**Hand-over note: visit to the state vocational training agency**

The agency runs drone-pilot courses at its colleges and will tender for 5,000 craft a year. It wants a light 4-inch FPV quadcopter: four open rotors, flown by radio from a live picture, for manual and freestyle lessons. Students crash daily and the colleges do their own repairs.

What the tender will ask:

- Take-off mass below 250 g, so that students fly in the lightest legal class. This includes the pack the colleges already own: four cells, 14.8 V, 850 mAh, 120 g, about 60 x 30 x 30 mm, XT60 plug.
- Full thrust at least six times the take-off weight, and three minutes of mixed flying on one pack.
- Without its pack but with propellers on, it must lie in a case compartment 240 x 240 x 75 mm.
- Propellers must interchange with the college stock: 4-inch, 1.5 mm bore, two M2 screws 5 mm apart.
- It takes the stock 19 mm analogue camera, which has an M2 thread in each side. Students set its view anywhere from 20 to 40 degrees above level, by hand.
- Picture on 5.8 GHz at 25 to 200 mW for the existing goggles; control on 2.4 GHz from the existing handsets.
- Set-up by micro USB without opening the craft.
- After a crash that breaks an arm, the craft is mended at the field in ten minutes, without soldering. One hand key fits every screw.
- Use outdoors in dry weather, 0 to 35 °C, over grass and dusty ground.

The lowest compliant bid wins. We should aim at 150 euro delivered, without pack, and expect steady orders for spares.

We have our usual means: moulding, presswork, turning, milling, routing, sheet metal, printing, coil winding and an electronics line. Our suppliers cover castings, forgings, extrusions, rubber, heat treatment, coatings, bearings, magnets and radio units.

# The design

## What 250 g leaves

The pack takes 120 g, so the craft may weigh 130 g. It comes out at 124.6 g. With 3.0 g allowed for a sole under the pack, that makes 247.6 g in the air.

- Weight: 0.2476 x 9.81 = 2.43 N, so each rotor hovers at 0.61 N.
- Full thrust: six times the weight is 14.6 N, or 3.6 N a rotor. I design for 4.4 N.
- Pack in its strap: it is about half the mass, so it pulls with half the thrust, 8.8 N.
- Crashes set no fixed load. They decide what may break and how fast it is changed.

## Layout: an X that comes apart

| Question | Taken | Weighed | Why the other loses |
|---|---|---|---|
| Frame | four alike arms between two plates | one-piece X | one broken arm scraps the frame and means moving every motor |
| Motor pitch | 110 mm | 138 mm, the most whose discs fit the case | the arm's lever grows from 55 to 75 mm, and its stress by 36 % |
| Frame sheet | phenolic laminate | carbon laminate | carbon is much stronger and stiffer, and the sections were drawn for it, but our shop stocks none |
| Pack | strapped below | on top | a 60 mm pack would take the room of board and camera |
| Electronics | one board | flight controller and four separate speed controllers | more boards, joints and mass |

At 110 mm pitch, neighbouring 101.6 mm discs clear each other by 8.4 mm and the swept width is 211.6 mm. Diagonal rotors turn the same way and neighbours opposite ways, so the torques balance.

## Arms that are cheap to lose

An arm is 8 x 4 mm, held by two M2 screws at 9 and 23 mm from the centre. The weakest section is at the outer screw hole, where 5.9 mm of width remains. Full thrust gives 4.4 x 54.8 / (5.9 x 4² / 6) = 15 MPa. Phenolic laminate breaks near 100 MPa, but the hole's notch and fatigue are left out, so its life in flight is to be tested. In a crash the arm breaks at about 29 N on the motor, 12 times the craft's weight. With daily crashes this stays open: carbon arms must be bought in, and their extra mass saved elsewhere.

With a modulus of about 7 GPa the 50.8 mm of arm beyond the top plate bend 0.64 mm at full thrust. With some 15 g on its end it then rings near 110 Hz. Hover is 205 Hz, so the rotor passes this resonance at low throttle. The board sits on silicone dampers; the effect on the gyroscope is to be tested.

The laminate does not conduct, so a chafed motor lead cannot short through the frame.

## Four rotor drives

Each motor is an outrunner with a 15 mm stator and 4.9 mm of stacked sheet, wound for 3,600 rpm/V. That gives 60 / (2π x 3,600) = 2.65 mN·m per ampere. Speed follows the square root of thrust.

| State | Thrust a rotor | Speed | Torque | Winding current |
|---|---|---|---|---|
| Hover | 0.61 N | 12,300 rpm | 5.6 mN·m | 2.1 A |
| Lasting limit (estimate) | 2.2 N | 23,300 rpm | 20 mN·m | 7.5 A |
| Full throttle (estimate) | 4.4 N | 33,000 rpm | 40 mN·m | 15 A |

The controller limits output to 90 %, so the pack gives 4 x 15 x 0.9 = 54 A. The plug is rated at 60 A in bursts.

Torque goes from the magnets through ring and bell to the propeller's two screws; the shaft does not carry it. Thrust goes from the bell's press fit into the shaft, and through an E-clip and washer to the lower bearing. At the clip's 1.5 mm groove it makes only 4.4 / 1.77 = 2.5 MPa. Two 2 x 5 x 2.5 mm bearings stand 7 mm apart, centre to centre.

Fourteen sheets a motor make 280,000 a year, which pays for a progressive die. I take 0.35 mm sheet, the thinnest in stock. At 33,000 rpm with six pole pairs the field alternates at 3.3 kHz, so the core runs hotter than one of thinner sheet, which must be bought if coils or magnets overheat in tests.

Air cools the coils through the bell's windows. The air gap is 0.2 mm, and there are no seals.

## Propellers that fill the mould

The outer blade is 1.15 mm thick, so that a 46 mm long blade fills in the mould. A blade of about 0.65 g, centred near 26 mm, pulls 0.00065 x 0.026 x 3,456² = 200 N at full speed. Over a root of about 12 mm² that is 17 MPa. Lift bends the root by 2.2 N x 30 mm / 4 mm³, about 16 MPa more. Together this is little more than half of polycarbonate's yield of about 60 MPa. The root's notch and repeated bursts come on top, so long spin tests must show whether it has to thicken.

The screws have nylon patches, because liquid thread lock would craze the blades.

## Camera, radios and canopy

The canopy carries the camera between two inner pads, and a tray with video transmitter and receiver. Two side screws hold the camera by friction. The lens meets the window's sill at 14 degrees and its top at 47.

Polyethylene bends in a knock and lets both radio bands through. The receiver's two antenna wires stand in flexible tubes that lean outward, yet stay outside the propeller discs in plan. The video antenna leaves at the rear.

The canopy stands on four brass posts in the top plate. Its screws pull brass inserts onto the posts' ends, so the plastic carries none of their clamp load. The rim stays 0.2 mm clear of the plate.

## Pieces and how they are made

| Piece | Material | Process |
|---|---|---|
| Arms, top and bottom plate | phenolic laminate | routed: flat outlines, rounded inside corners |
| Motor base, bell | aluminium 7075-T6 | turned, then milled and tapped, anodised |
| Shaft | stainless steel 420 | turned, hardened, ground |
| Rotor ring | mild steel S235 | turned from tube, nickel plated |
| Laminations | electrical steel M270-35A | stamped, bonded into a pack |
| Propellers, two hands | polycarbonate | moulded |
| Canopy | HDPE | moulded, parted down the nose; slanted holes drilled |
| Radio tray | PA6 | moulded |
| Antenna tubes; caps | PA6; TPE | cut from tube and barbed; moulded |
| Stack posts | brass C360 | turned |
| Battery pads | chloroprene rubber | die-cut from adhesive strip |
| Controller board | FR4 | etched, placed, reflowed |

Bought, among others: bearings, magnets, clips, screws, press nuts, inserts, dampers, camera, radios, capacitor, plug, strap, sleeves and ties. The 200 mm strap needs about 140 mm to go round pack and frame.

## Leads out of the propellers' way

Three leads from each motor lie side by side on the arm, in a braided sleeve tied at mid-arm. Their shrink end is 1.7 mm high and passes 2 mm under the bell. They rise to pads at the board's edges.

The top plate has a tail between the rear rotors. The capacitor lies on it, outside both discs. The XT60 plug's solder cups are tied under its end, and the plug stands out behind it, 11 mm below the hubs' undersides. The camera and radio harnesses have loops, so that they plug in with the canopy lifted.

## Building and mending

1. Press the bearings into the bases; build the stators and bond them on; balance the rotors; drop them in and clip them.
2. Press nuts and posts into the top plate; clamp the arms; add pads and strap.
3. Screw on the motors; sleeve and tie their leads.
4. Solder the plug's and capacitor's leads to the board, set it on its posts, solder the motor leads, and tie plug and capacitor to the tail.
5. Fit camera and radios into the canopy, plug in, and drive four screws from below.
6. Thread the antennas, check the spin directions, fit the propellers.

To change an arm, take off the pack, undo four motor screws and two arm screws from below and cut one tie. The motor stays on its leads and the canopy stays on.

## Check against the tender

- **Below 250 g:** 247.6 g by the nominal masses, with 3.0 g (estimate) for the sole named below. The 2.4 g to spare is less than packs and parts may vary, so this is to be tested by weighing, and a thinner canopy wall must give more. A repair with extra solder can break it. EU class C0 also caps level speed at 19 m/s; a way to hold this is to be worked out. To make room for the sole, the 42 screws are titanium: they weigh 6.5 g, where steel ones weigh 11.5 g and would bring the craft to 252.6 g. They cost more.
- **Six times the weight:** 4 x 4.4 / 2.43 = 7.2 by calculation, for ten seconds, then 3.6; to be tested. The agency must say whether such a burst is enough.
- **Three minutes:** 80 % of 0.85 Ah at an estimated 12 A gives 3.4 minutes; to be tested.
- **Case:** met, 212 x 212 x 66 mm in 240 x 240 x 75 mm.
- **Propeller stock:** bore and screw pitch met; 1.45 mm shaft end, two M2 threads 5 mm apart. The 7 mm screws need 4.5 mm hubs, to be confirmed.
- **Camera and view:** range met, 14 to 47 degrees for 20 to 40. Whether friction holds as the polyethylene creeps is to be tested; if not, add spring washers and widen the 4.2 mm screw recesses for them.
- **Goggles and handsets:** bands and power met by the bought units; the handsets' protocol is to be asked, range to be tested.
- **USB:** the canopy is notched at the socket; access past the motor leads is to be tested.
- **Arm change:** met without soldering; the ten minutes are to be tested.
- **One key:** met, 1.5 mm hex throughout.
- **Dry, dusty use, 0 to 35 °C:** to be tested. Grit can enter the air gap; if it jams, the gap must widen.
- **150 euro at 5,000 a year:** to be costed before the bid. The phenolic plates and the 0.35 mm motor sheet serve it; titanium screws, the sole and carbon arms add to the cost.

Also open: the board bears full throttle only in bursts of about ten seconds (estimate) and needs moving air, so the controller is set to cut back after ten seconds to the lasting 2.2 N a rotor. There is no fuse, as on all such craft. A short after a crash could start a fire: a fuse that bears 54 A must be sought, or the agency's view asked. The handbook must tell students to unplug at once, to keep away if it smokes, and to power a mended craft first through a current-limited lead. The pack takes the landings, and a crushed lithium pack can burn. It needs a stiff, padded sole, and this need is missed: the model has none. A 30 x 60 mm sheet of 0.8 mm FR4 with two foam pads would weigh about 3.0 g. How the strap keeps it under the pack in a tumble, how thick its pads must be and whether the pack's ends need cover too must be worked out, and proved by drop tests, before release. The tail is slender, so students must hold the plug's body when they unplug, and a wider tail must be drawn.

design.py (build123d, millimetres) builds the pieces and their assembly, and ends with product, the parts list, where each made piece names the folder of its shop programs. Its other words: bodies: what moves as one, the first standing still; joins: how the copies of a body hold; joints: a tree, each at 0 in the pose drawn; holds_by: the pair that keeps a setting, or hand, or load; stops: copies that meet at the end of a range; cables: drawn only; order: each copy with the way it comes from, and how far; show: about six seconds of the product at work; in_place: wound, tied or threaded where it sits; yearly: how many are made in a year; spec: the ratings, loads, sizes and flows of such a product; drives: what moves each axis; tools: tool points with their payload; balances: it walks, flies, swims or balances. Part 1 of 2:

FILE: design.py
"""The nose points to -y; left and right are as seen from ahead."""
import functools
import math
from itertools import accumulate

from build123d import *


UP = (Align.CENTER, Align.CENTER, Align.MIN)
DOWN = (Align.CENTER, Align.CENTER, Align.MAX)
SIDES = (-1, 1)

# ---- M2 fasteners
M2, M2_PITCH, M2_CLEAR, M2_WIDE, M2_PILOT = 2, 0.4, 2.1, 2.2, 1.6
HEAD_D, HEAD_H, HEAD_KEY, CAP_HEAD = 3.5, 1.5, 1.5, (3.8, 2)  # small heads; ISO 4762
NUT_D, NUT_H, NUT_SHANK_D, NUT_SHANK_H, NUT_HOLE = 3.8, 0.8, 3.05, 1.4, 3
INSERT_KNURL_D, INSERT_MELT, INSERT_L, BOSS_D = 3.4, 0.4, 2.5, 5  # brass heat-set insert; its knurl melts into a smaller seat
INSERT_SEAT = INSERT_KNURL_D - INSERT_MELT

# ---- Frame
MOTOR_PITCH = 110
MOTOR_R = MOTOR_PITCH / math.sqrt(2)
ARM_ANGLES = (225, 315, 45, 135)  # front left, front right, rear right, rear left
PAD_T, PLATE_T, ARM_T = 2, 1.5, 4
ARM_Z = PAD_T + PLATE_T
DECK_Z = ARM_Z + ARM_T
TOP_Z = DECK_Z + PLATE_T
ARM_W, ARM_LOBE_R, ARM_BLEND_R, ARM_TIP, ARM_TIP_R, ARM_CLIP_HOLE = 8, 4.2, 10, 16, 2.6, 5
ARM_WINDOW, ARM_WINDOW_R = ((7.4, -3.9), (15.4, 0), (7.4, 3.9)), 1.2  # in the tip, from the motor's axis
ARM_ROOT_GAP, ARM_ROOT_R = 0.2, 1.5  # the four mitred roots meet in the middle
ARM_SCREWS = (9, 23)  # along the arm
BOTTOM_LOBE_R, BOTTOM_WAIST, TOP_LOBE_R, TOP_WAIST, PLATE_BLEND_R = 4.5, 15, 4, 15.5, 2
TAB_W, TAB_REACH, TAB_R = 7, 24, 1.5  # four tabs carry the stack posts
TAIL_ROOT_W, TAIL_END, PADDLE_W, PADDLE_L, NECK_W, NECK_L = 11, 56, 12, 9, 8, 4.6  # the tail carries capacitor and battery plug, between the rear propellers
PLATE_WINDOW_D = 6
STRAP_W, STRAP_T, STRAP_X, SLOT_W, SLOT_L = 8, 1, 12, 2.5, 11
PAD_L, PAD_W, PAD_Y, PAD_R = 28.5, 9, 10, 2
PAD_NOTCH = 4.5  # clears an inner screw head

# ---- Motor; heights from the top of the arm
MOTOR_SCREW_R = 6
FOOT_W, FOOT_T, FOOT_BLEND_R = 3.8, 2, 3
TUBE_D, TUBE_BORE, TUBE_TOP, SHOULDER_D = 6.58, 4.2, 9.5, 7.6
KEY_FLAT, KEY_PLAY = 3.05, 0.03  # a flat on the tube clocks every sheet of the stator
BEARING_D, BEARING_BORE, BEARING_W, BEARING_SEAT = 5, 2, 2.5, 4.99  # MR52ZZ
STATOR_D, STATOR_BORE, STATOR_Z = 15, 6.6, 4.6  # size 1505
LAMINATION_T, LAMINATIONS = 0.35, 14
TEETH, TOOTH_W, YOKE_D, SHOE_D, SLOT_MOUTH = 9, 1.4, 8.6, 13.7, 1.1
STATOR_H = LAMINATIONS * LAMINATION_T
COAT_T, COAT_BORE, COAT_D = 0.12, 7.9, 14.6  # epoxy on the slots and both ends of the pack
COIL_FROM, COIL_TO, COIL_END, COIL_GAP = 4.45, 6.6, 0.85, 0.1
POLES, MAGNET_T, MAGNET_H, MAGNET_ARC, AIR_GAP = 12, 0.8, 5, 29.8, 0.2  # edge to edge, so that they space each other
PUTTY_W, PUTTY_H, PUTTY_ARC = 0.7, 0.7, 60
RING_D, RING_BORE = 19.36, STATOR_D + 2 * (AIR_GAP + MAGNET_T)  # its wall carries half a pole's flux below the steel's knee
BELL_D, BELL_Z, BAND_TOP, BELL_TOP, BELL_HUB_D = 21, 3.7, 10, 12.8, 8.6
BELL_SEAT, SEAT_TOP, LEDGE_D, WINDOW_D = 19.4, 9.5, 16.6, 16.6  # ring and magnets stop on the ledge
CEILING_D, CEILING_Z, CEILING_SLOPE, HUB_BOSS_D, HUB_Z = 12.6, 10.9, 30, 7.6, 9.9
SPOKES, SPOKE_W, SPOKE_TURN, SPOKE_BLEND_R = 4, 2.2, 35, 1.2
SHAFT_D, SHAFT_SEAT_D, SHAFT_TIP_D, SHAFT_COLLAR_D, SHAFT_FROM, SHAFT_TO = 1.99, 2.02, 1.45, 2.8, -1.4, 16.8  # the seat is 2 s6 in the bell's H7 bore, and holds it against the thrust
SHIM_D, SHIM_T, CLIP_D, CLIP_T, GROOVE_D, GROOVE_W = 2.8, 0.2, 4, 0.4, 1.5, 0.45  # DIN 6799 1.5
EDGE = 0.2

# ---- Propeller 4 x 2.5 inch; heights from the hub's underside
PROP_HUB_D, PROP_HUB_H, PROP_BORE, PROP_SCREW_R, BLADE_LAND, BLADE_ROOT_R = 9, 4.5, 1.5, 2.5, 0.25, 0.6
BLADE_LEAST = 1.15
FOIL_NOSE, FOIL_TAIL = ((0.15, 0.4), (0.7, 0.78), (1.8, 1)), ((1.9, 1), (0.95, 0.92), (0.45, 0.6))  # way from the edge, share of the least thickness
FOIL_CAMBER, FOIL_CHORD = 0.035, 7  # below this chord nose and tail shrink with it
BLADE = [  # radius; leading edge y, z; trailing edge y, z; thickness
    (2.6, 2.7, 2.4, -2.7, 1.5, 2.8),
    (4.8, 2.9, 2.8, -3.1, 1.2, 2.6),
    (7.5, 3.3, 3.4, -3.6, 0.8, 2.3),
    (11, 4, 3.9, -4.5, 0.4, 1.9),
    (17, 4.9, 4, -5.7, 0.1, 1.5),
    (24, 5.3, 3.9, -6.5, -0.1, 1.3),
    (32, 5.1, 3.4, -6.5, 0.2, 1.2),
    (40, 4.3, 2.7, -6, 0.5, 1.15),
    (46, 2.9, 2.2, -5.1, 0.8, 1.15),
    (49.3, 0.9, 1.8, -4.1, 1, 1.15),
    (50.7, -1.2, 1.4, -3.2, 1.1, 0.8),
]
PROP_ANGLES = (133, 41, 140, 51)
SPINS = (-1, 1, -1, 1)  # +1: anticlockwise from above

# ---- Motor leads; lengths along the arm
LEAD_D, LEAD_PITCH = 1.1, 1.15  # three abreast
SLEEVE_W, SLEEVE_H, SLEEVE_WALL, SLEEVE_FROM, SLEEVE_TO = 4.6, 3.4, 0.3, 28.5, 63
SHRINK_H, SHRINK_WALL, SHRINK_FROM, SHRINK_FLAT, SHRINK_TO = 1.7, 0.2, 60, 67, 69.5  # it lies flat on the arm where the bell passes over it
TIE_AT, TIE_W, TIE_T, TIE_HEAD, TIE_HEAD_H = 48, 2.2, 0.7, 3.4, 3.3

# ---- Controller board, in its own axes: +X faces the front right arm
BOARD, BOARD_T, BOARD_Z, BOARD_TURN = 32.5, 1.2, 12.3, -45
STACK, BOARD_HOLE = 25.5, 3.8  # the 25.5 mm whoop pattern
STACK_R = STACK / math.sqrt(2)
BOARD_TOP = BOARD_Z + BOARD_T
DAMPER_D, FOOT_Z = 4.8, 14.2  # the canopy's feet squeeze the dampers by 0.3
POST_D, POST_FLANGE_D, POST_FLANGE_T, POST_PILOT, PILOT_SEAT = 2.9, 4.6, 0.4, 0.5, 3.1  # the posts reach through the dampers into the canopy's feet
DAMPER_Z, POST_TOP = TOP_Z + POST_FLANGE_T, FOOT_Z + POST_PILOT
PAD_R_EDGE = 14.6  # solder pads from the board's middle
MOTOR_PADS = ((-90, (-4, -6.2, -8.4)), (0, (4, 6.2, 8.4)), (90, (-1.8, -4, -6.2)), (180, (-3, -0.8, 1.4)))  # edge, places along it
BATTERY_PADS, BATTERY_HOLE, BATTERY_LAND, BATTERY_R = (8.2, 3.9), 2.7, 3.4, 13.8  # plus, minus, on the rear right edge
CAP_AT, CAP_PITCH, CAP_LEAD_D = -6.8, 3.5, 1.2  # its pads, on the rear left edge
CAP_Y, CAP_D, CAP_L, CAP_TIE_Y = 30.5, 8, 12, 34
USB_AT = -3.4  # micro USB, behind the notch in the right cheek
PORT_AT, PORT_R, PORT_W, PORT_L, PORT_H = 2, 15.7, 5, 4.2, 2.9  # JST SH, three ways
SOCKET_PITCH, SOCKET_ENDS, SOCKET_L, SOCKET_H, SEATED_H = 0.8, 3, 2, 2.3, 3.9  # JST SUR, top entry
SOCKETS = {"camera": (-6, -11.25, 0, 3), "receiver": (1, -13.5, 0, 3), "video": (11.25, 6, 90, 4)}  # x, y, turn, ways
PLUG_W, PLUG_L, PLUG_H, PLUG_PITCH, CUP_D, CUP_L, BATTERY_LEAD_D = 15.6, 16, 8, 7.2, 4.4, 7, 3.5  # XT60 on 14 AWG
PLUG_Z, PLUG_TIE_Y = DECK_Z - CUP_D / 2, TAIL_END - PADDLE_L / 2

# ---- Canopy
WALL, DRAFT, SEAM_LEAN = 1.1, 1, 2
BEARINGS = (0, 11, 25, 45, 66, 80, 90, 100, 114, 135, 155, 169, 180)  # round the side, from the nose
CANOPY = [  # height, then the radius at each bearing
    (7, 23.6, 22.6, 19.8, 18.4, 20, 22.9, 23.9, 22.9, 20, 18.4, 19.7, 22.4, 23.4),
    (13.8, 23.3, 22.3, 19.5, 18.1, 19.5, 22.1, 23, 22.1, 19.5, 18.1, 19.4, 22.1, 23.1),
    (17, 23.1, 22.1, 19.1, 17.4, 18.2, 20, 20.7, 20, 18.4, 17.5, 18.8, 21.5, 22.6),
    (20, 22.9, 21.9, 18.8, 16.8, 16.9, 17.9, 18.4, 18, 17.4, 17, 18.3, 20.8, 21.8),
    (24, 22.5, 21.5, 18.5, 16.4, 16.1, 16.8, 17.2, 17.1, 16.7, 16.6, 17.8, 19.9, 20.8),
    (28, 22, 21, 18.2, 16.2, 15.5, 15.8, 16, 16, 16, 16.2, 17.3, 18.9, 19.6),
    (32, 21, 20.1, 17.6, 15.7, 14.7, 14.6, 14.6, 14.7, 15, 15.6, 16.4, 17.5, 18),
    (36, 19.2, 18.5, 16.6, 14.9, 13.9, 13.7, 13.6, 13.7, 14.1, 14.7, 15.1, 15.6, 15.8),
    (40, 16.3, 15.9, 14.8, 13.5, 12.7, 12.5, 12.4, 12.4, 12.6, 12.8, 12.9, 13, 13),
    (43.5, 12.6, 12.4, 11.9, 11, 10.2, 9.9, 9.8, 9.7, 9.6, 9.5, 9.4, 9.4, 9.4),
    (46, 8.3, 8.2, 7.9, 7.3, 6.7, 6.4, 6.3, 6.2, 6.1, 6, 5.9, 5.9, 5.9),
    (47.2, 4.4, 4.4, 4.2, 3.9, 3.6, 3.4, 3.3, 3.3, 3.2, 3.2, 3.2, 3.2, 3.2),
    (47.6, 1.6, 1.6, 1.6, 1.5, 1.4, 1.3, 1.3, 1.3, 1.3, 1.3, 1.3, 1.3, 1.3),
]
RIM_Z = TOP_Z + 0.2  # clear of the tabs: the feet stand on the posts
NOTCHES = {  # the rim toward each arm: (place along the board's edge toward the side foot, height)
    225: ((-13.3, RIM_Z), (-10.5, 12.4), (2.4, 13.5), (2.8, 15.2), (9.9, 15.2), (10.3, RIM_Z)),
    315: ((-13.3, RIM_Z), (-10.5, 12.4), (-9.6, 12.5), (-9.2, 19.3), (2.4, 19.3), (2.8, 15.2), (9.9, 15.2), (10.3, RIM_Z)),
    45: ((-10.2, RIM_Z), (-9.9, 18.8), (2.4, 18.8), (2.8, 15.2), (9.9, 15.2), (10.3, RIM_Z)),
    135: ((-10.2, RIM_Z), (-9.9, 18.8), (2.4, 18.8), (2.8, 15.2), (9.9, 15.2), (10.3, RIM_Z)),
}
TOE_X, TOE_W, TOE_TOP = 24.4, 4, 11.1
STACK_SCREW_L, BOSS_CORE_D, BOSS_CORE_TOP, RIB_T = 10, 2.8, 27, 0.8  # the feet are hollow up to the skin or the window's sill
HOOD = ((-16, 39.7, 9.4), (-1, 38.2, 8.5))  # y, centre height, radius
HOOD_RAKE = 18
WINDOW = ((-26, 27.9, 49.4, 8.7), (-3, 28.7, 45.6, 7.6))  # y, bottom, top, half width
CAMERA_Y, CAMERA_Z, CAMERA_SEAT_X, CAMERA_PAD_W, CAMERA_PAD_Z = -3.5, 32.5, 11, 6.4, 29.3
TRAY_SCREW_Y, TRAY_SCREW_Z, TRAY_SEAT_X, TRAY_LUG_W, TRAY_PAD_Z = -4.5, 23.1, 14.4, 5.1, 20.2
GUIDE_X, GUIDE_PLAY = 12.2, 0.1  # two ribs flank each lug of the tray, so that it can't turn on its screws
RECESS_D, VENT_Z, VENT_L, VENT_W = 4.2, 37.4, 3.8, 2.4
AERIAL_FOOT, AERIAL_LEAN, AERIAL_RAKE = (12.3, -13.3, 25.4), 25.5, 12
AERIAL_D, AERIAL_BORE, AERIAL_L, AERIAL_SEAT, AERIAL_WIRE_D = 2.2, 1.2, 44, 2.1, 0.8
BARB_ROOT_D, BARB_LEAD, BARB_W, BARB_GROOVES = 1.9, 0.5, 0.4, (0.7, 1.5)  # at both ends of a tube
LUG_D, LUG_BELOW, LUG_ABOVE, LUG_ROOT, LUG_R = 3.8, 1.2, 3.6, 5, 0.4
EAR_D, EAR_WEB, EAR_X, EAR_TURN, EAR_LEAN = 6.2, 2.4, 16.4, 13, 6  # a raised ear round the low screw runs forward to the antenna's lug
SHOULDER = ((8, 23, -3), (14.5, 22.4, -3.3), (17, 18.7, -6.4), (21.5, 11.8, -11))  # the crease that rises from each side foot: z, x, y
TIP_D, TIP_L, TIP_BORE = 3.5, 12, 2
DIPOLE_FOOT, DIPOLE_RISE, DIPOLE_D, DIPOLE_SLEEVE, DIPOLE_L = (0, 13.5, 36), 20, 2.6, 14, 26
COLLAR_D, COLLAR_L, DIPOLE_SEAT, DIPOLE_BEAD_D, DIPOLE_BEAD_L = 4.8, 5, 2.4, 3.2, 0.6

# ---- Camera, 19 mm micro class with an M12 lens
CAMERA_TILT, CAMERA_W, CAMERA_FRONT, CAMERA_BACK, CAMERA_R = 36, 19, 2.5, 6, 2.5
LENS_D, LENS_AT, LENS_HEAD, BARREL_D, GLASS_D, GLASS_RISE = 14, 12.3, 4.5, 12, 9.6, 0.9
LOCK_RING_FLUTES, LOCK_RING_FLUTE_D = 32, 0.6
CAMERA_PLUG = 1.5
TILT_RANGE = (-22, 11)  # 14 to 47 degrees above level

# ---- Radio tray and radios
TRAY_Z, TRAY_T, TRAY_X, TRAY_LUG_X = 20.1, 1.2, 13.2, 10
TRAY_FRONT, TRAY_NECK = TRAY_SCREW_Y - TRAY_LUG_W / 2, TRAY_SCREW_Y + TRAY_LUG_W / 2
TRAY_OUTLINE = ((0, TRAY_FRONT), (TRAY_X, TRAY_FRONT), (TRAY_X, TRAY_NECK), (7, TRAY_NECK), (7, 1.8), (9.8, 3.4), (9.8, 8.5), (5, 14), (0, 14))
VTX_Z, VTX_T, VTX_SCREW_X, VTX_SCREW_Y, VTX_CAN = 23.4, 0.8, 7, 6.2, (8, 8, 1.6)
VTX_OUTLINE = ((0, 3.5), (9.5, 3.5), (9.5, 8.5), (5, 14.5), (0, 14.5))
VTX_COAX_Y, COAX_D, SIGNAL_D = 13.2, 1.1, 0.6
RX_W, RX_L, RX_T, RX_Y, TAPE_T, TAPE_L = 12, 21.5, 2.6, 1, 0.5, 14


def polar(r, angle, across=0, z=0):
    """The point r along a direction and across to its left."""
    c, s = math.cos(math.radians(angle)), math.sin(math.radians(angle))
    return (r * c - across * s, r * s + across * c, z)


def concave(sketch_face):
    """The inside corners of a face's outline."""
    ring = [Vector(math.cos(k * math.pi / 12), math.sin(k * math.pi / 12)) * 0.2 for k in range(24)]
    return [v for v in sketch_face.outer_wire().vertices() if sum(sketch_face.is_inside(Vector(v) + p) for p in ring) > 13]


def both_sides(half):
    return [*half[1:-1], *((-x, y) for x, y in half[-2:0:-1])]


# ---------------------------------------------------------------- frame

def arm_holes():
    """Centre and diameter of each hole in an arm."""
    motor = [(MOTOR_R + x, y, M2_CLEAR) for x, y, _ in (polar(MOTOR_SCREW_R, a) for a in ARM_ANGLES)]
    return [*((r, 0, M2_CLEAR) for r in ARM_SCREWS), *motor, (MOTOR_R, 0, ARM_CLIP_HOLE)]


def make_arm():
    reach = MOTOR_SCREW_R / math.sqrt(2)
    side = reach + ARM_LOBE_R
    with BuildPart() as arm:
        with BuildSketch() as plan:
            root, neck = ARM_ROOT_GAP + ARM_W / 2, MOTOR_R - reach - ARM_LOBE_R * (math.sqrt(2) - 1)
            flank = math.atan2(reach, ARM_TIP - reach) + math.asin((ARM_LOBE_R - ARM_TIP_R) / math.hypot(reach, ARM_TIP - reach))
            point = MOTOR_R + ARM_TIP + ARM_TIP_R / math.sin(flank)
            half = [(root, ARM_W / 2), (neck - side + ARM_W / 2, ARM_W / 2), (neck, side), (point - side / math.tan(flank), side)]
            Polygon((ARM_ROOT_GAP, 0), *((x, -y) for x, y in half), (point, 0), *half[::-1], align=None)
            at = lambda x: [v for v in plan.vertices() if abs(v.X - x) < 1e-6]
            for x, r in ((ARM_ROOT_GAP, ARM_ROOT_R), (half[1][0], ARM_BLEND_R), (neck, ARM_LOBE_R), (half[3][0], ARM_LOBE_R), (point, ARM_TIP_R)):
                fillet(at(x), r)
            for x, y, d in arm_holes():
                with Locations((x, y)):
                    Circle(d / 2, mode=Mode.SUBTRACT)
            with BuildSketch(mode=Mode.SUBTRACT) as window:
                Polygon(*((MOTOR_R + x, y) for x, y in ARM_WINDOW), align=None)
                fillet(window.vertices(), ARM_WINDOW_R)
        extrude(amount=ARM_T)
    return arm.part


def frame_screws():
    return [polar(r, a)[:2] for a in ARM_ANGLES for r in ARM_SCREWS]


def stack_screws():
    return [polar(STACK_R, a)[:2] for a in (0, 90, 180, 270)]


def plate(waist, lobe_r, hole, tabs):
    with BuildPart() as sheet:
        with BuildSketch() as plan:
            Rectangle(2 * waist, 2 * waist)
            for turn in (45, 135):
                SlotCenterToCenter(2 * ARM_SCREWS[1], 2 * lobe_r, rotation=turn)
            if tabs:
                for turn in (0, 90):
                    RectangleRounded(2 * TAB_REACH, TAB_W, TAB_R, rotation=turn)
                Polygon(*both_sides(((0, 0), (TAIL_ROOT_W / 2, 0), (TAIL_ROOT_W / 2, STACK_R), (TAB_W / 2, CAP_Y), (TAB_W / 2, PLUG_TIE_Y), (0, 0))), align=None)
                with Locations((0, PLUG_TIE_Y)):
                    RectangleRounded(PADDLE_W, PADDLE_L, EDGE * 2)
            fillet(concave(plan.face()), PLATE_BLEND_R)
            with Locations(*frame_screws()):
                Circle(hole / 2, mode=Mode.SUBTRACT)
            with Locations((-STRAP_X, 0), (STRAP_X, 0)):
                SlotOverall(SLOT_L, SLOT_W, rotation=90, mode=Mode.SUBTRACT)
            Circle(PLATE_WINDOW_D / 2, mode=Mode.SUBTRACT)
            if tabs:
                with Locations(*stack_screws()):
                    Circle(NUT_HOLE / 2, mode=Mode.SUBTRACT)
                with Locations((0, PLUG_TIE_Y)), GridLocations(NECK_W + PADDLE_W, 0, 2, 1):
                    RectangleRounded(PADDLE_W, NECK_L, ARM_WINDOW_R, mode=Mode.SUBTRACT)
        extrude(amount=PLATE_T)
    return sheet.part


def make_bottom_plate():
    return plate(BOTTOM_WAIST, BOTTOM_LOBE_R, M2_CLEAR, tabs=False)


def make_top_plate():
    return plate(TOP_WAIST, TOP_LOBE_R, NUT_HOLE, tabs=True)


def make_battery_pad():
    inner = ARM_SCREWS[0] / math.sqrt(2)
    with BuildPart() as pad:
        with BuildSketch() as plan:
            RectangleRounded(PAD_L, PAD_W, PAD_R)
            with Locations((-inner, inner - PAD_Y - PAD_NOTCH / 2), (inner, inner - PAD_Y - PAD_NOTCH / 2)):
                SlotCenterToCenter(PAD_NOTCH, PAD_NOTCH, rotation=90, mode=Mode.SUBTRACT)
        extrude(amount=PAD_T)
    return pad.part


def make_strap():
    """Drawn closed round the frame, without a pack and without its spare length"""
    with BuildPart() as strap:
        with BuildSketch(Plane.XZ):
            with Locations((0, (TOP_Z + PAD_T) / 2)):
                RectangleRounded(2 * STRAP_X + STRAP_T, TOP_Z - PAD_T + 2 * STRAP_T, STRAP_T + 0.5)
                RectangleRounded(2 * STRAP_X - STRAP_T, TOP_Z - PAD_T, 0.5, mode=Mode.SUBTRACT)
            with Locations((0, PAD_T - 1.5 * STRAP_T)):
                Rectangle(2 * STRAP_X - 3 * STRAP_T, STRAP_T)
        extrude(amount=STRAP_W / 2, both=True)
    return strap.part


def make_press_nut():
    with BuildPart() as nut:
        Cylinder(NUT_D / 2, NUT_H, align=UP)
        Cylinder(NUT_SHANK_D / 2, NUT_SHANK_H, align=DOWN)
        Cylinder(M2 / 2, 4 * NUT_SHANK_H, mode=Mode.SUBTRACT)
    return nut.part


def make_insert():
    """Drawn to its seat's size: the knurl, which lies buried in the plastic round it, is left off"""
    with BuildPart() as insert:
        Cylinder(INSERT_SEAT / 2, INSERT_L, align=DOWN)
        Cylinder(M2 / 2, INSERT_L, align=DOWN, mode=Mode.SUBTRACT)
    return insert.part


def make_stack_post():
    """Pressed into the top plate. It locates a damper and the canopy's foot, and the stack screw draws the insert down onto its end."""
    r, shank, flange, bore, top, lead = POST_D / 2, NUT_SHANK_D / 2, POST_FLANGE_D / 2, M2_WIDE / 2, POST_TOP - TOP_Z, EDGE / 2
    return turned([(bore, -NUT_SHANK_H), (shank - lead, -NUT_SHANK_H), (shank, 3 * lead - NUT_SHANK_H), (shank, 0), (flange, 0), (flange, POST_FLANGE_T), (r, POST_FLANGE_T),
                   (r, top - 3 * lead), (r - lead, top), (bore, top)])


def make_screw(length, head_d=HEAD_D, head_h=HEAD_H):
    with BuildPart() as screw:
        Cylinder(head_d / 2, head_h, align=UP)
        fillet(screw.edges().sort_by(Axis.Z)[-1], 0.4)
        Cylinder(M2 / 2, length, align=DOWN)
        chamfer(screw.edges().sort_by(Axis.Z)[0], EDGE)
        with BuildSketch(Plane.XY.offset(head_h)):
            RegularPolygon(HEAD_KEY / 2, 6, major_radius=False)
        extrude(amount=-1, mode=Mode.SUBTRACT)
    return screw.part


# ---------------------------------------------------------------- motor

def turned(profile):
    """A piece turned about z from (radius, height) corners."""
    with BuildPart() as piece:
        with BuildSketch(Plane.XZ):
            Polygon(*profile, align=None)
        revolve(axis=Axis.Z)
    return piece.part


def ring(outer, inner, height):
    with BuildPart() as piece:
        with BuildSketch():
            Circle(outer / 2)
            Circle(inner / 2, mode=Mode.SUBTRACT)
        extrude(amount=height)
    return piece.part


def base_cross():
    with BuildSketch() as cross:
        for turn in (0, 90):
            SlotCenterToCenter(2 * MOTOR_SCREW_R, FOOT_W, rotation=turn)
        fillet(concave(cross.face()), FOOT_BLEND_R)
    return cross.sketch


def make_motor_base():
    seat, bore, tube = BEARING_SEAT / 2, TUBE_BORE / 2, TUBE_D / 2
    post = turned([(0, FOOT_T), (SHOULDER_D / 2, FOOT_T), (SHOULDER_D / 2, STATOR_Z), (tube, STATOR_Z), (tube, TUBE_TOP - EDGE), (tube - EDGE, TUBE_TOP), (0, TUBE_TOP)])
    seats = turned([(0, 0), (seat + EDGE, 0), (seat, EDGE), (seat, BEARING_W), (bore, BEARING_W), (bore, TUBE_TOP - BEARING_W), (seat, TUBE_TOP - BEARING_W),
                    (seat, TUBE_TOP - EDGE), (seat + EDGE, TUBE_TOP), (0, TUBE_TOP)])
    cross = base_cross()
    with BuildPart() as base:
        extrude(cross, amount=FOOT_T)
        add(post)
        add(seats, mode=Mode.SUBTRACT)
        with Locations((KEY_FLAT, 0, STATOR_Z)):
            Box(TUBE_D, TUBE_D, TUBE_TOP, align=(Align.MIN, Align.CENTER, Align.MIN), mode=Mode.SUBTRACT)
        with PolarLocations(MOTOR_SCREW_R, 4):
            Cylinder(M2 / 2, FOOT_T, align=UP, mode=Mode.SUBTRACT)
    return base.part


def stator_slot(reach):
    """The winding slot between two teeth, about +x, with its mouth out to reach."""
    with BuildSketch() as slot:
        Circle(SHOE_D / 2)
        Circle(YOKE_D / 2, mode=Mode.SUBTRACT)
        apex = TOOTH_W / 2 / math.sin(math.pi / TEETH)
        Polygon((apex, 0), *((apex + x, y) for x, y, _ in (polar(STATOR_D, a / TEETH) for a in (-180, 180))), align=None, mode=Mode.INTERSECT)
        with Locations(((SHOE_D / 2 - 1 + reach) / 2, 0)):
            Rectangle(reach - SHOE_D / 2 + 1, SLOT_MOUTH)
        fillet([v for v in slot.vertices() if abs(v.Y) > SLOT_MOUTH / 2 + 0.01], EDGE)
    return slot.sketch


def stator_bore():
    with BuildSketch() as bore:
        Circle(STATOR_BORE / 2)
        with Locations((KEY_FLAT + KEY_PLAY, 0)):
            Rectangle(STATOR_BORE, STATOR_BORE, align=(Align.MIN, Align.CENTER), mode=Mode.SUBTRACT)
    return bore.sketch


def make_lamination():
    """The strip carries bonding varnish: stacked on a keyed mandrel and baked, the sheets become one pack."""
    slot, bore = stator_slot(STATOR_D / 2 + 1), stator_bore()
    with BuildPart() as sheet:
        with BuildSketch():
            Circle(STATOR_D / 2)
            add(bore, mode=Mode.SUBTRACT)
            with PolarLocations(0, TEETH, start_angle=180 / TEETH):
                add(slot, mode=Mode.SUBTRACT)
        extrude(amount=LAMINATION_T)
    return sheet.part


def make_slot_insulation():
    """Epoxy powder, fused onto the hot pack before it is wound; bore and pole faces stay bare."""
    slot, steel = stator_slot(STATOR_D / 2 + 1), make_lamination().faces().sort_by(Axis.Z)[0]
    lined = offset(slot, -COAT_T)
    with BuildPart() as coat:
        with BuildSketch(Plane.XY.offset(-COAT_T)):
            Circle(COAT_D / 2)
            Circle(COAT_BORE / 2, mode=Mode.SUBTRACT)
            with PolarLocations(0, TEETH, start_angle=180 / TEETH):
                add(lined, mode=Mode.SUBTRACT)
        extrude(amount=STATOR_H + 2 * COAT_T)
        extrude(steel, amount=STATOR_H, dir=(0, 0, 1), mode=Mode.SUBTRACT)
    return coat.part


def make_winding():
    """Nine coils of twelve turns in two layers, in delta, on the insulated teeth, their cross-overs underneath."""
    with BuildPart() as coil:
        for r in (COIL_FROM, COIL_TO):
            half = r * math.tan(math.pi / TEETH) - COIL_GAP
            with BuildSketch(Plane.YZ.offset(r)), Locations((0, STATOR_H / 2)):
                RectangleRounded(2 * half, STATOR_H + 2 * COIL_END, 0.8 * COIL_END)
        loft()
        with Locations((0, 0, STATOR_H / 2)):
            Box(STATOR_D, TOOTH_W + 2 * COAT_T, STATOR_H + 2 * COAT_T, mode=Mode.SUBTRACT)
        Cylinder(SHOE_D / 2 - EDGE, 4 * STATOR_H, mode=Mode.INTERSECT)
    with BuildPart() as winding:
        with PolarLocations(0, TEETH):
            add(coil.part)
        with BuildSketch(Plane.XY.offset(-EDGE)):
            Circle(COIL_FROM + 0.5)
            Circle(COIL_FROM - 0.2, mode=Mode.SUBTRACT)
        extrude(amount=-0.4)
    return winding.part


def bell_window(reach):
    """The opening between two spokes, from the hub out to reach."""
    with BuildSketch() as window:
        Circle(reach)
        Circle(BELL_HUB_D / 2, mode=Mode.SUBTRACT)
        with Locations((SPOKE_W / 2, SPOKE_W / 2)):
            Rectangle(BELL_D, BELL_D, align=(Align.MIN, Align.MIN), mode=Mode.INTERSECT)
        fillet(window.vertices(), SPOKE_BLEND_R)
    return window.sketch


def make_bell():
    r, seat, bore, boss, ledge = BELL_D / 2, BELL_SEAT / 2, BEARING_BORE / 2, HUB_BOSS_D / 2, LEDGE_D / 2
    eaves = CEILING_Z - (LEDGE_D - CEILING_D) / 2 * math.tan(math.radians(CEILING_SLOPE))
    cup = turned([(bore, HUB_Z + EDGE), (bore + EDGE, HUB_Z), (boss, HUB_Z), (boss, CEILING_Z), (CEILING_D / 2, CEILING_Z), (ledge, eaves), (ledge, SEAT_TOP),
                  (seat, SEAT_TOP), (seat, BELL_Z + EDGE), (seat + EDGE, BELL_Z), (r - EDGE, BELL_Z), (r, BELL_Z + EDGE), (r, BAND_TOP), (BELL_HUB_D / 2, BELL_TOP), (bore, BELL_TOP)])
    gap, window = bell_window(r + 2), bell_window(WINDOW_D / 2)
    with BuildPart() as bell:
        add(cup)
        for shape, floor in ((gap, BAND_TOP), (window, SEAT_TOP - 1)):
            with BuildSketch(Plane.XY.offset(floor)), PolarLocations(0, SPOKES):
                add(shape)
            extrude(amount=BELL_TOP, mode=Mode.SUBTRACT)
        with PolarLocations(PROP_SCREW_R, 2, start_angle=-SPOKE_TURN):
            Cylinder(M2 / 2, BELL_TOP, align=UP, mode=Mode.SUBTRACT)
    return bell.part


def make_rotor_ring():
    r, bore, h = RING_D / 2, RING_BORE / 2, SEAT_TOP - BELL_Z
    return turned([(bore, 0), (r, 0), (r, h - EDGE), (r - EDGE, h), (bore + EDGE, h), (bore, h - EDGE)])


def make_magnet():
    with BuildPart() as magnet:
        with BuildSketch(Plane.XZ), Locations((RING_BORE / 2, 0)):
            Rectangle(MAGNET_T, MAGNET_H, align=(Align.MAX, Align.MIN))
        revolve(axis=Axis.Z, revolution_arc=MAGNET_ARC)
    return magnet.part


def make_putty():
    """The balancing machine gives each finished rotor's dab its place and length, to grade G6.3."""
    with BuildPart() as dab:
        with BuildSketch(Plane.XZ), Locations((RING_BORE / 2, 0)):
            Rectangle(PUTTY_W, PUTTY_H, align=(Align.MAX, Align.MAX))
        revolve(axis=Axis.Z, revolution_arc=PUTTY_ARC)
    return dab.part


def make_shaft():
    """The bell is pressed home on the collar, and the collar stands on the upper bearing: collar and groove set the end play."""
    r, seat, tip, groove, collar = SHAFT_D / 2, SHAFT_SEAT_D / 2, SHAFT_TIP_D / 2, GROOVE_D / 2, SHAFT_COLLAR_D / 2
    return turned([(0, SHAFT_FROM), (r - EDGE, SHAFT_FROM), (r, SHAFT_FROM + EDGE), (r, -SHIM_T - GROOVE_W), (groove, -SHIM_T - GROOVE_W), (groove, -SHIM_T), (r, -SHIM_T),
                   (r, TUBE_TOP), (collar, TUBE_TOP), (collar, HUB_Z), (seat, HUB_Z), (seat, BELL_TOP - EDGE), (seat - EDGE, BELL_TOP),
                   (tip, BELL_TOP), (tip, SHAFT_TO - EDGE), (tip - EDGE, SHAFT_TO), (0, SHAFT_TO)])


def make_bearing_outer():
    return ring(BEARING_D, BEARING_BORE + 1, BEARING_W)


def make_bearing_inner():
    return ring(BEARING_BORE + 0.9, BEARING_BORE, BEARING_W)


def make_shim():
    return ring(SHIM_D, BEARING_BORE, SHIM_T)


def make_clip():
    with BuildPart() as clip:
        with BuildSketch():
            Circle(CLIP_D / 2)
            Circle(GROOVE_D / 2, mode=Mode.SUBTRACT)
            Polygon((0, -0.6), (CLIP_D, -0.9), (CLIP_D, 0.9), (0, 0.6), align=None, mode=Mode.SUBTRACT)
        extrude(amount=CLIP_T)
    return clip.part


# ---------------------------------------------------------------- propeller

def blade_section(r, lead_y, lead_z, trail_y, trail_z, thick):
    """A cambered aerofoil with a round nose, thickest at a third of its chord, tapering to a narrow land at its trailing edge."""
    chord, least = lead_y - trail_y, min(BLADE_LEAST, thick)
    reach = max(chord, FOIL_CHORD)
    places = [*((way / reach, share) for way, share in FOIL_NOSE), (0.5, 1), *((1 - way / reach, share) for way, share in FOIL_TAIL), (1, BLADE_LAND / least)]
    over = lambda f, high: (lead_y - f * chord, lead_z + f * (trail_z - lead_z) + 4 * FOIL_CAMBER * chord * f * (1 - f) + high)
    half = lambda f, share: (least * share + (thick - least) * 1.5 * math.sqrt(3 * f) * (1 - f)) / 2
    with BuildSketch(Plane.YZ.offset(r)) as section:
        with BuildLine():
            for side in SIDES:
                add(Edge.make_spline([over(0, 0), *(over(f, side * half(f, share)) for f, share in places)], parameters=[0, *(math.sqrt(f) for f, _ in places)]))
            Line(over(1, -BLADE_LAND / 2), over(1, BLADE_LAND / 2))
        make_face()
    return section.sketch.face()


def make_propeller_ccw():
    r, slim = PROP_HUB_D / 2, PROP_HUB_H / 2 * math.tan(math.radians(2 * DRAFT))
    sections = [blade_section(*row) for row in BLADE]
    with BuildPart() as blade:
        loft(sections)
    with BuildPart() as propeller:
        with BuildSketch(Plane.YZ):
            with BuildLine():
                Polyline((r - slim, 0), (0, 0), (0, PROP_HUB_H), (r - slim, PROP_HUB_H))
                ThreePointArc((r - slim, 0), (r, PROP_HUB_H / 2), (r - slim, PROP_HUB_H))
            make_face()
        revolve(axis=Axis.Z)
        with PolarLocations(0, 2):
            add(blade.part)
        fillet([edge for edge in propeller.edges(Select.NEW) if edge.length > 2 * BLADE_LAND], BLADE_ROOT_R)
        Cylinder(PROP_BORE / 2, PROP_HUB_H, align=UP, mode=Mode.SUBTRACT)
        with PolarLocations(PROP_SCREW_R, 2):
            Cylinder(M2_CLEAR / 2, PROP_HUB_H, align=UP, mode=Mode.SUBTRACT)
    return propeller.part


def make_propeller_cw():
    other = make_propeller_ccw()
    with BuildPart() as propeller:
        mirror(other, about=Plane.XZ)
    return propeller.part


# ---------------------------------------------------------------- sleeves and ties

def make_sleeve():
    """Lies along x on z = 0."""
    with BuildPart() as sleeve:
        with BuildSketch(Plane.YZ), Locations((0, SLEEVE_H / 2)):
            SlotOverall(SLEEVE_W, SLEEVE_H)
            SlotOverall(SLEEVE_W - 2 * SLEEVE_WALL, SLEEVE_H - 2 * SLEEVE_WALL, mode=Mode.SUBTRACT)
        extrude(amount=SLEEVE_TO - SLEEVE_FROM)
    return sleeve.part


def make_shrink_end():
    """Fills the sleeve's mouth, and tapers down onto the three leads."""
    width, full = SLEEVE_W - 2 * SLEEVE_WALL, (SLEEVE_H - 2 * SLEEVE_WALL, SLEEVE_H / 2)
    flat = (SHRINK_H, SHRINK_H / 2)
    with BuildPart() as shrink:
        for wall, mode in ((0, Mode.ADD), (SHRINK_WALL, Mode.SUBTRACT)):
            for x, (height, z) in ((SHRINK_FROM, full), (SLEEVE_TO, full), (SHRINK_FLAT, flat), (SHRINK_TO, flat)):
                with BuildSketch(Plane.YZ.offset(x - SHRINK_FROM)), Locations((0, z)):
                    SlotOverall(width - 2 * wall, height - 2 * wall)
            loft(ruled=True, mode=mode)
    return shrink.part


def tie_round(bundle):
    """A cable tie drawn tight round a section that stands on z = 0, its head underneath."""
    with BuildPart() as tie:
        with Locations((0, 0, -TIE_T / 2)):
            Box(TIE_HEAD, TIE_HEAD, TIE_HEAD_H - TIE_T / 2, align=DOWN)
        fillet(tie.edges(), 0.5)
        with Locations((0, 0, -TIE_HEAD_H)):
            Box(TIE_W, TIE_T, 1, align=UP, mode=Mode.SUBTRACT)
        with BuildSketch(Plane.YZ):
            add(bundle)
            offset(amount=TIE_T)
            add(bundle, mode=Mode.SUBTRACT)
        extrude(amount=TIE_W / 2, both=True)
    return tie.part


def bundle_of(width, height, d, apart=0):
    """The outline round a flat bar and what lies on it: a round of diameter d, or two of them side by side."""
    r, half = d / 2, (width - apart) / 2
    lean = math.acos(r / math.hypot(half, r)) - math.atan2(r, half)
    x, z, top = apart / 2 + r * math.cos(lean), height + r + r * math.sin(lean), height + d
    with BuildSketch() as bundle:
        with BuildLine():
            Polyline((0, 0), (width / 2, 0), (width / 2, height), (x, z))
            RadiusArc((x, z), (apart / 2, top), -r)
            if apart:
                Line((apart / 2, top), (0, top))
            mirror(about=Plane.YZ)
        make_face()
    return bundle.sketch


def make_tie():
    return tie_round(bundle_of(ARM_W, ARM_T, SLEEVE_H, SLEEVE_W - SLEEVE_H))


def make_lead_tie():
    return tie_round(bundle_of(NECK_W, PLATE_T, CUP_D, PLUG_PITCH))


def make_capacitor_tie():
    return tie_round(bundle_of(TAB_W, PLATE_T, CAP_D))


# ---------------------------------------------------------------- board and what is soldered to it

def make_board():
    with BuildPart() as board:
        with BuildSketch():
            RectangleRounded(BOARD, BOARD, (BOARD - STACK) / 2)
            with GridLocations(STACK, STACK, 2, 2):
                Circle(BOARD_HOLE / 2, mode=Mode.SUBTRACT)
            with Locations(*(polar(BATTERY_R, 90, t) for t in BATTERY_PADS)):
                Circle(BATTERY_HOLE / 2, mode=Mode.SUBTRACT)
        extrude(amount=BOARD_T)
    return board.part


def make_damper():
    """Grips its post, so that the board stays in place with the canopy off."""
    r, waist, bore = DAMPER_D / 2, BOARD_HOLE / 2, POST_D / 2
    low, high, top = BOARD_Z - DAMPER_Z, BOARD_TOP - DAMPER_Z, FOOT_Z - DAMPER_Z
    return turned([(bore, 0), (r - EDGE, 0), (r, EDGE), (r, low), (waist, low), (waist, high), (r, high), (r, top - EDGE), (r - EDGE, top), (bore, top)])


def make_capacitor():
    """Lies along y, its two legs forward."""
    with BuildPart() as capacitor:
        with BuildSketch(Plane.XZ):
            Circle(CAP_D / 2)
        extrude(amount=-CAP_L)
        fillet(capacitor.edges().filter_by(GeomType.CIRCLE), 0.6)
        with BuildSketch(Plane.XZ), GridLocations(CAP_PITCH, 0, 2, 1):
            Circle(CAP_LEAD_D / 4)
        extrude(amount=CAP_LEAD_D / 2)
    return capacitor.part


def make_port():
    """Hangs under the board, its mouth at x = 0 facing +x."""
    with BuildPart() as port:
        Box(PORT_L, PORT_W, PORT_H, align=(Align.MAX, Align.CENTER, Align.MAX))
        with Locations((0, 0, -PORT_H / 2)):
            Box(PORT_L - 1, PORT_W - 1, PORT_H - 1, align=(Align.MAX, Align.CENTER, Align.CENTER), mode=Mode.SUBTRACT)
            with Locations(*((-1, y, 0) for y in (-1, 0, 1))):
                Box(PORT_L - 1.5, 0.2, 0.5, align=(Align.MAX, Align.CENTER, Align.CENTER))
    return port.part


def make_socket(ways):
    """A top-entry socket with its keyed plug seated."""
    with BuildPart() as socket:
        Box((ways - 1) * SOCKET_PITCH + SOCKET_ENDS, SOCKET_L, SOCKET_H, align=UP)
        Box((ways + 1) * SOCKET_PITCH, SOCKET_L - 0.6, SEATED_H, align=UP)
    return socket.part


def make_battery_plug():
    """The chamfered side is minus. The shrink sleeves over its solder cups are drawn as part of it"""
    with BuildPart() as plug:
        with BuildSketch(Plane.XZ) as face:
            Rectangle(PLUG_W, PLUG_H, align=(Align.CENTER, Align.MIN))
            chamfer(face.vertices().group_by(Axis.X)[-1], 2.6)
        extrude(amount=-PLUG_L)
        with BuildSketch(Plane.XZ.offset(-PLUG_L)):
            offset(face.sketch_local, -0.8, kind=Kind.INTERSECTION)
            with Locations((0, PLUG_H / 2)), GridLocations(PLUG_PITCH, 0, 2, 1):
                Circle(1.75, mode=Mode.SUBTRACT)
        extrude(amount=PLUG_L / 2, mode=Mode.SUBTRACT)
        with BuildSketch(Plane.XZ), Locations((0, PLUG_H / 2)), GridLocations(PLUG_PITCH, 0, 2, 1):
            Circle(CUP_D / 2)
        extrude(amount=CUP_L)
    return plug.part


# ---------------------------------------------------------------- canopy

def eased(rows, count):
    """Rows at even steps along the skin, on curves that never overshoot the given ones."""
    steps = [math.hypot(b[0] - a[0], b[7] - a[7]) for a, b in zip(rows, rows[1:])]
    rates = [[(v - u) / h for u, v in zip(a, b)] for a, b, h in zip(rows, rows[1:], steps)]
    slopes = [rates[0], *([2 * p * q / (p + q) if p * q > 0 else 0 for p, q in zip(a, b)] for a, b in zip(rates, rates[1:])), rates[-1]]
    starts, out = [0, *accumulate(steps)], []
    for i in range(count):
        s = starts[-1] * i / (count - 1)
        k = max(j for j in range(len(steps)) if starts[j] <= s)
        t, h = (s - starts[k]) / steps[k], steps[k]
        out.append([(1 + 2 * t) * (1 - t) ** 2 * a + t * (1 - t) ** 2 * h * p + t * t * (3 - 2 * t) * b + t * t * (t - 1) * h * q
                    for a, b, p, q in zip(rows[k], rows[k + 1], slopes[k], slopes[k + 1])])
    return out


def inside_of(rows):
    """The rows of the room that lies one wall inside."""
    fine, out = eased(rows, 300), []
    for z in [row[0] for row in rows[:-3]] + [rows[-1][0] - WALL - drop for drop in (1.4, 0.5, 0.1)]:
        near = [(row, math.sqrt(WALL ** 2 - (row[0] - z) ** 2)) for row in fine if 0 <= row[0] - z < WALL]
        out.append((z, *(min(row[k] - across for row, across in near) for k in range(1, len(BEARINGS) + 1))))
    return [(rows[0][0] - 1, *out[0][1:]), *out[1:]]


def shell_body(rows):
    """A smooth body through level sections, with a faint crease along the seam at x = 0."""
    sections = []
    for z, *radii in eased(rows, 36):
        points = [polar(r, a - 90)[:2] for r, a in zip(radii, BEARINGS)]
        with BuildSketch(Plane.XY.offset(z)) as section:
            with BuildLine():
                add(Edge.make_spline([(0, -radii[0]), *points[1:-1], (0, radii[-1])], parameters=[math.radians(a) for a in BEARINGS], scale=False,
                                     tangents=(polar(radii[0], SEAM_LEAN), polar(radii[-1], 180 - SEAM_LEAN))))
                mirror(about=Plane.YZ)
            make_face()
        sections.append(section.sketch.face())
    with BuildPart() as body:
        loft(sections)
    return body.part


def aerial_axis(side):
    """The plane at the foot of an antenna tube, its z along the tube."""
    way = (side * math.tan(math.radians(AERIAL_LEAN)), math.tan(math.radians(AERIAL_RAKE)), 1)
    return Plane(origin=(side * AERIAL_FOOT[0], *AERIAL_FOOT[1:]), z_dir=way)


def dipole_axis():
    return Plane(origin=DIPOLE_FOOT, x_dir=(0, -math.sin(math.radians(DIPOLE_RISE)), math.cos(math.radians(DIPOLE_RISE))), z_dir=(0, *polar(1, DIPOLE_RISE)[:2]))


@functools.cache
def canopy_skin():
    """The outside: dome, lens hood, antenna lugs with their ears, shoulders, toes and the dipole's collar."""
    dome = shell_body(CANOPY)
    with BuildPart() as hood:
        for y, z, r in HOOD:
            with BuildSketch(Plane.XZ.offset(-y)), Locations((0, z)):
                Circle(r)
        loft()
        y, z, r = HOOD[0]
        split(bisect_by=Plane(origin=(0, y + 0.1, z + r), z_dir=(0, *polar(1, HOOD_RAKE)[:2])))
    axis = aerial_axis(1)
    with BuildPart() as ear:
        screw, socket = Vector(TRAY_SCREW_Y, TRAY_SCREW_Z), Vector(axis.origin.Y + LUG_R, axis.origin.Z + LUG_BELOW)
        with BuildSketch(Plane.YZ.offset(EAR_X + 1)):
            with Locations(screw):
                Circle(EAR_D / 2)
            SlotCenterPoint((screw + socket) / 2, socket, EAR_WEB)
        extrude(amount=LUG_ROOT - EAR_X, taper=-DRAFT)
        split(bisect_by=Plane(origin=(EAR_X, TRAY_SCREW_Y, TRAY_SCREW_Z), z_dir=polar(-1, -EAR_TURN, z=-math.tan(math.radians(EAR_LEAN)))))
    with BuildPart() as shoulder:
        for z, x, y in SHOULDER:
            with BuildSketch(Plane.XY.offset(z)):
                Polygon((x, y), (x, 0), (LUG_ROOT, 0), polar(STACK / 2 + 3, -55)[:2], align=None)
        loft(ruled=True)
    with BuildPart() as fittings:
        for dz in (-LUG_BELOW, LUG_ABOVE):
            centre = axis.origin + axis.z_dir * (dz / axis.z_dir.Z)
            with BuildSketch(Plane.XY.offset(centre.Z)) as lug:
                with Locations(Location((LUG_ROOT, centre.Y), -90)):
                    Trapezoid(LUG_D + 0.4, centre.X + LUG_D / 2 - LUG_ROOT, 90 - 2 * DRAFT, align=(Align.CENTER, Align.MIN))
                fillet(lug.vertices().group_by(Axis.X)[-1], LUG_D / 2 - 0.4)
        loft()
        fillet([edge for edge in fittings.edges() if edge.bounding_box().size.Z < 0.01 and edge.center().X > LUG_ROOT + 1], LUG_R)
        with BuildSketch(Plane.XY.offset(RIM_Z - 1)), Locations((TOE_X - TOE_W / 2, 0)):
            RectangleRounded(TOE_W, TOE_W, 1)
        extrude(amount=TOE_TOP - RIM_Z + 1)
        add(ear.part)
        add(shoulder.part)
        mirror(about=Plane.YZ)
        with Locations(dipole_axis()):
            Cone(COLLAR_D / 2 + 0.6, COLLAR_D / 2, COLLAR_L, align=UP)
    with BuildPart() as skin:
        add(dome)
        add(hood.part)
        add(fittings.part)
    return skin.part

@functools.cache
def canopy_room():
    """What the core forms: the room between the hollow feet, their ribs and the pads; the seats of posts and inserts; the notched rim."""
    hollow = shell_body(inside_of(CANOPY))
    reach, top, seat, tip, lean = 30, CANOPY[-1][0], POST_TOP + INSERT_L, DECK_Z + STACK_SCREW_L, math.tan(math.radians(DRAFT / 2))
    pin = turned([(0, FOOT_Z - 1), (PILOT_SEAT / 2 + EDGE, FOOT_Z - 1), (PILOT_SEAT / 2 + EDGE, FOOT_Z), (PILOT_SEAT / 2, FOOT_Z + EDGE), (PILOT_SEAT / 2, POST_TOP),
                  (INSERT_SEAT / 2, POST_TOP), (INSERT_SEAT / 2, seat), (M2_CLEAR / 2, seat), (M2_CLEAR / 2, tip), (M2_PILOT / 2, tip + 0.5), (0, tip + 0.5)])
    with BuildPart() as feet:
        with BuildSketch(Plane.XY.offset(FOOT_Z)):
            with Locations(*stack_screws()):
                Circle(BOSS_D / 2)
            with GridLocations(0, 2 * (STACK_R + BOSS_D), 1, 2):
                Rectangle(RIB_T, 2 * BOSS_D)
            with GridLocations(2 * (STACK_R + BOSS_D), 0, 2, 1):
                Rectangle(2 * BOSS_D, BOSS_D - 1)
        extrude(amount=top - FOOT_Z, taper=-DRAFT / 2)
        with BuildSketch(Plane.XY.offset(FOOT_Z)), Locations(*stack_screws()):
            Circle(BOSS_CORE_D / 2)
        extrude(amount=BOSS_CORE_TOP - FOOT_Z, taper=DRAFT / 2, mode=Mode.SUBTRACT)
    with BuildPart() as pads:
        with BuildSketch(Plane.YZ.offset(CAMERA_W / 2 - 1)) as saddle, Locations((CAMERA_Y, CAMERA_PAD_Z)):
            Trapezoid(CAMERA_PAD_W, top - CAMERA_PAD_Z, 90 + DRAFT / 2, align=(Align.CENTER, Align.MIN))
            fillet(saddle.vertices().group_by(Axis.Y)[0], CAMERA_PAD_W / 2 - EDGE)
        extrude(amount=2 * CAMERA_PAD_W)
        split(bisect_by=Plane(origin=(CAMERA_W / 2, 0, CAMERA_Z), z_dir=(1, 0, lean)))
        with BuildSketch(Plane.XY.offset(TRAY_PAD_Z)):
            with Locations((GUIDE_X, TRAY_SCREW_Y)):
                Rectangle(2 * BOSS_D, TRAY_LUG_W + 2 * (GUIDE_PLAY + RIB_T), align=(Align.MIN, Align.CENTER))
            with Locations((TRAY_X + (TRAY_SCREW_Z - TRAY_PAD_Z) * lean, TRAY_SCREW_Y)):
                Rectangle(BOSS_D, TRAY_LUG_W + 2 * GUIDE_PLAY, align=(Align.MAX, Align.CENTER), mode=Mode.SUBTRACT)
        extrude(amount=top - TRAY_PAD_Z, taper=-DRAFT / 2)
        mirror(about=Plane.YZ)
    with BuildPart() as room:
        add(hollow)
        add(feet.part, mode=Mode.SUBTRACT)
        add(pads.part, mode=Mode.SUBTRACT)
        with Locations(*stack_screws()):
            add(pin)
        with Locations((0, 0, RIM_Z)):
            Box(2 * reach + 20, 2 * reach + 20, RIM_Z + 5, align=DOWN)
        for angle, rim in NOTCHES.items():
            way = -1 if angle in (225, 45) else 1
            with BuildSketch(Plane(origin=polar(STACK / 2, angle), x_dir=polar(1, angle + 90), z_dir=polar(1, angle))):
                Polygon(*[(way * t, z) for t, z in ((rim[0][0], RIM_Z - 1), *rim, (rim[-1][0], RIM_Z - 1))][::-way], align=None)
            extrude(amount=reach / 3)
    return room.part


@functools.cache
def canopy_window():
    with BuildPart() as window:
        for y, low, high, half in WINDOW:
            with BuildSketch(Plane.XZ.offset(-y)), Locations((0, (low + high) / 2)):
                SlotOverall(high - low, 2 * half, rotation=90)
        loft()
    return window.part


@functools.cache
def canopy_side_holes():
    """The right side's screw holes with their recesses, and its vent."""
    with BuildPart() as holes:
        for y, z, seat in ((CAMERA_Y, CAMERA_Z, CAMERA_SEAT_X), (TRAY_SCREW_Y, TRAY_SCREW_Z, TRAY_SEAT_X)):
            with BuildSketch(Plane.YZ.offset(seat)), Locations((y, z)):
                Circle(RECESS_D / 2)
            extrude(amount=6, taper=-DRAFT)
            with BuildSketch(Plane.YZ.offset(seat)), Locations((y, z)):
                Circle(M2_CLEAR / 2)
            extrude(amount=-2)
        with BuildSketch(Plane.YZ.offset(CAMERA_W / 2 - 0.5)), Locations((CAMERA_Y, VENT_Z)):
            SlotOverall(VENT_L, VENT_W)
        extrude(amount=7, taper=-DRAFT)
    return holes.part


def canopy_moulding():
    """The canopy as it leaves the mould."""
    skin, room, window, holes = canopy_skin(), canopy_room(), canopy_window(), canopy_side_holes()
    with BuildPart() as moulding:
        add(skin)
        add(room, mode=Mode.SUBTRACT)
        add(window, mode=Mode.SUBTRACT)
        add(holes, mode=Mode.SUBTRACT)
        mirror(holes, about=Plane.YZ, mode=Mode.SUBTRACT)
    return moulding.part


def make_canopy():
    moulding = canopy_moulding()
    with BuildPart() as canopy:
        add(moulding)
        with Locations(*(aerial_axis(side) for side in SIDES)):
            Cylinder(AERIAL_SEAT / 2, 2 * LUG_ABOVE, align=UP, mode=Mode.SUBTRACT)
            Cylinder(AERIAL_BORE / 2, 2 * LUG_BELOW, align=DOWN, mode=Mode.SUBTRACT)
        with Locations(dipole_axis().offset(-1)):
            Cylinder(DIPOLE_SEAT / 2, COLLAR_L + 1, align=UP, mode=Mode.SUBTRACT)
    return canopy.part


def make_antenna_tube():
    """Lug and cap close into the grooves behind its barbs; the rest bends aside under a knock."""
    r, root, bore = AERIAL_D / 2, BARB_ROOT_D / 2, AERIAL_BORE / 2
    end = [(bore, 0), (root, 0), (r, BARB_LEAD), *(corner for z in BARB_GROOVES for corner in ((r, z), (root, z), (root, z + BARB_W), (r, z + BARB_W)))]
    return turned([*end, *((x, AERIAL_L - z) for x, z in end[::-1])])


def make_tube_cap():
    r, bore = TIP_D / 2, TIP_BORE / 2
    with BuildPart() as cap:
        Cylinder(r, TIP_L, align=UP)
        fillet(cap.edges().sort_by(Axis.Z)[-1], r - 0.4)
        Cylinder(bore, TIP_L - 1, align=UP, mode=Mode.SUBTRACT)
    return cap.part


# ---------------------------------------------------------------- camera and radios

def make_camera():
    """Looks along +z from its pivot, which lies along x."""
    r, glass = LENS_D / 2, GLASS_D / 2
    lens = turned([(0, CAMERA_FRONT), (r, CAMERA_FRONT), (r, CAMERA_FRONT + 3), (BARREL_D / 2, CAMERA_FRONT + 3), (BARREL_D / 2, LENS_AT - LENS_HEAD), (r, LENS_AT - LENS_HEAD),
                   (r, LENS_AT - 0.3), (r - 0.3, LENS_AT), (glass, LENS_AT), (glass, LENS_AT - 1), (0, LENS_AT - 1)])
    with BuildPart() as camera:
        with BuildSketch(Plane.XY.offset(-CAMERA_BACK)):
            RectangleRounded(CAMERA_W - 0.4, CAMERA_W - 0.4, CAMERA_R)
        extrude(amount=CAMERA_BACK + CAMERA_FRONT)
        chamfer(camera.edges().group_by(Axis.Z)[0] + camera.edges().group_by(Axis.Z)[-1], 0.6)
        Cylinder(2.2, CAMERA_W, rotation=(0, 90, 0))
        add(lens)
        with Locations((0, 0, CAMERA_FRONT + 1)), PolarLocations(r, LOCK_RING_FLUTES, start_angle=180 / LOCK_RING_FLUTES):
            Cylinder(LOCK_RING_FLUTE_D / 2, 2, align=UP, mode=Mode.SUBTRACT)
        with Locations((0, 0, -CAMERA_BACK)):
            Box(5, 3, CAMERA_PLUG, align=DOWN)
        with Locations((-CAMERA_W / 2, 0, 0), (CAMERA_W / 2, 0, 0)):
            Cylinder(M2 / 2, 7, rotation=(0, 90, 0), mode=Mode.SUBTRACT)
    return camera.part


def make_lens_glass():
    r = GLASS_D / 2
    with BuildPart() as glass:
        with BuildSketch(Plane.XZ):
            with BuildLine():
                Polyline((0, LENS_AT + GLASS_RISE), (0, LENS_AT - 1), (r, LENS_AT - 1), (r, LENS_AT - 0.2))
                TangentArc((0, LENS_AT + GLASS_RISE), (r, LENS_AT - 0.2), tangent=(1, 0))
            make_face()
        revolve(axis=Axis.Z)
    return glass.part


def tray_body():
    """The tray without the two holes that slides form."""
    with BuildPart() as lug:
        with BuildSketch(Plane.YZ.offset(TRAY_LUG_X)) as block:
            with Locations((TRAY_SCREW_Y, TRAY_Z)):
                Trapezoid(TRAY_LUG_W, TRAY_SCREW_Z - TRAY_Z + BOSS_D / 2, 90 - DRAFT / 2, align=(Align.CENTER, Align.MIN))
            fillet(block.vertices().group_by(Axis.Y)[-1], 1)
        extrude(amount=TRAY_X - TRAY_LUG_X)
        with BuildSketch(Plane.XY.offset(TRAY_Z)), Locations(((TRAY_X + TRAY_LUG_X) / 2, TRAY_SCREW_Y)):
            Rectangle(TRAY_X - TRAY_LUG_X, 2 * BOSS_D)
        extrude(amount=2 * BOSS_D, taper=DRAFT / 2, mode=Mode.INTERSECT)
    with BuildPart() as tray:
        with BuildSketch(Plane.XY.offset(TRAY_Z)) as plan:
            Polygon(*both_sides(TRAY_OUTLINE), align=None)
            fillet([v for v in plan.vertices() if abs(v.X) < TRAY_LUG_X], 1)
        extrude(amount=TRAY_T)
        add(lug.part)
        mirror(lug.part, about=Plane.YZ)
        with Locations((-VTX_SCREW_X, VTX_SCREW_Y, TRAY_Z), (VTX_SCREW_X, VTX_SCREW_Y, TRAY_Z)):
            Cone(BOSS_D / 2 + 0.06, BOSS_D / 2, VTX_Z - TRAY_Z, align=UP)
        with Locations((-VTX_SCREW_X, VTX_SCREW_Y, VTX_Z), (VTX_SCREW_X, VTX_SCREW_Y, VTX_Z)):
            CounterBoreHole(M2_CLEAR / 2, INSERT_SEAT / 2, INSERT_L, depth=VTX_Z - TRAY_Z)
    return tray.part


def tray_pin(side, reach=TRAY_X + 1):
    """A lug's screw hole and the seat of its insert, out to reach."""
    with BuildPart() as pin:
        for d, x in ((M2_CLEAR, TRAY_LUG_X - 0.5), (INSERT_SEAT, TRAY_X - INSERT_L)):
            with BuildSketch(Plane.YZ.offset(side * x)), Locations((TRAY_SCREW_Y, TRAY_SCREW_Z)):
                Circle(d / 2)
            extrude(amount=side * (reach - x))
    return pin.part


def make_radio_tray():
    body, pins = tray_body(), [tray_pin(1), tray_pin(-1)]
    with BuildPart() as tray:
        add(body)
        add(pins, mode=Mode.SUBTRACT)
    return tray.part
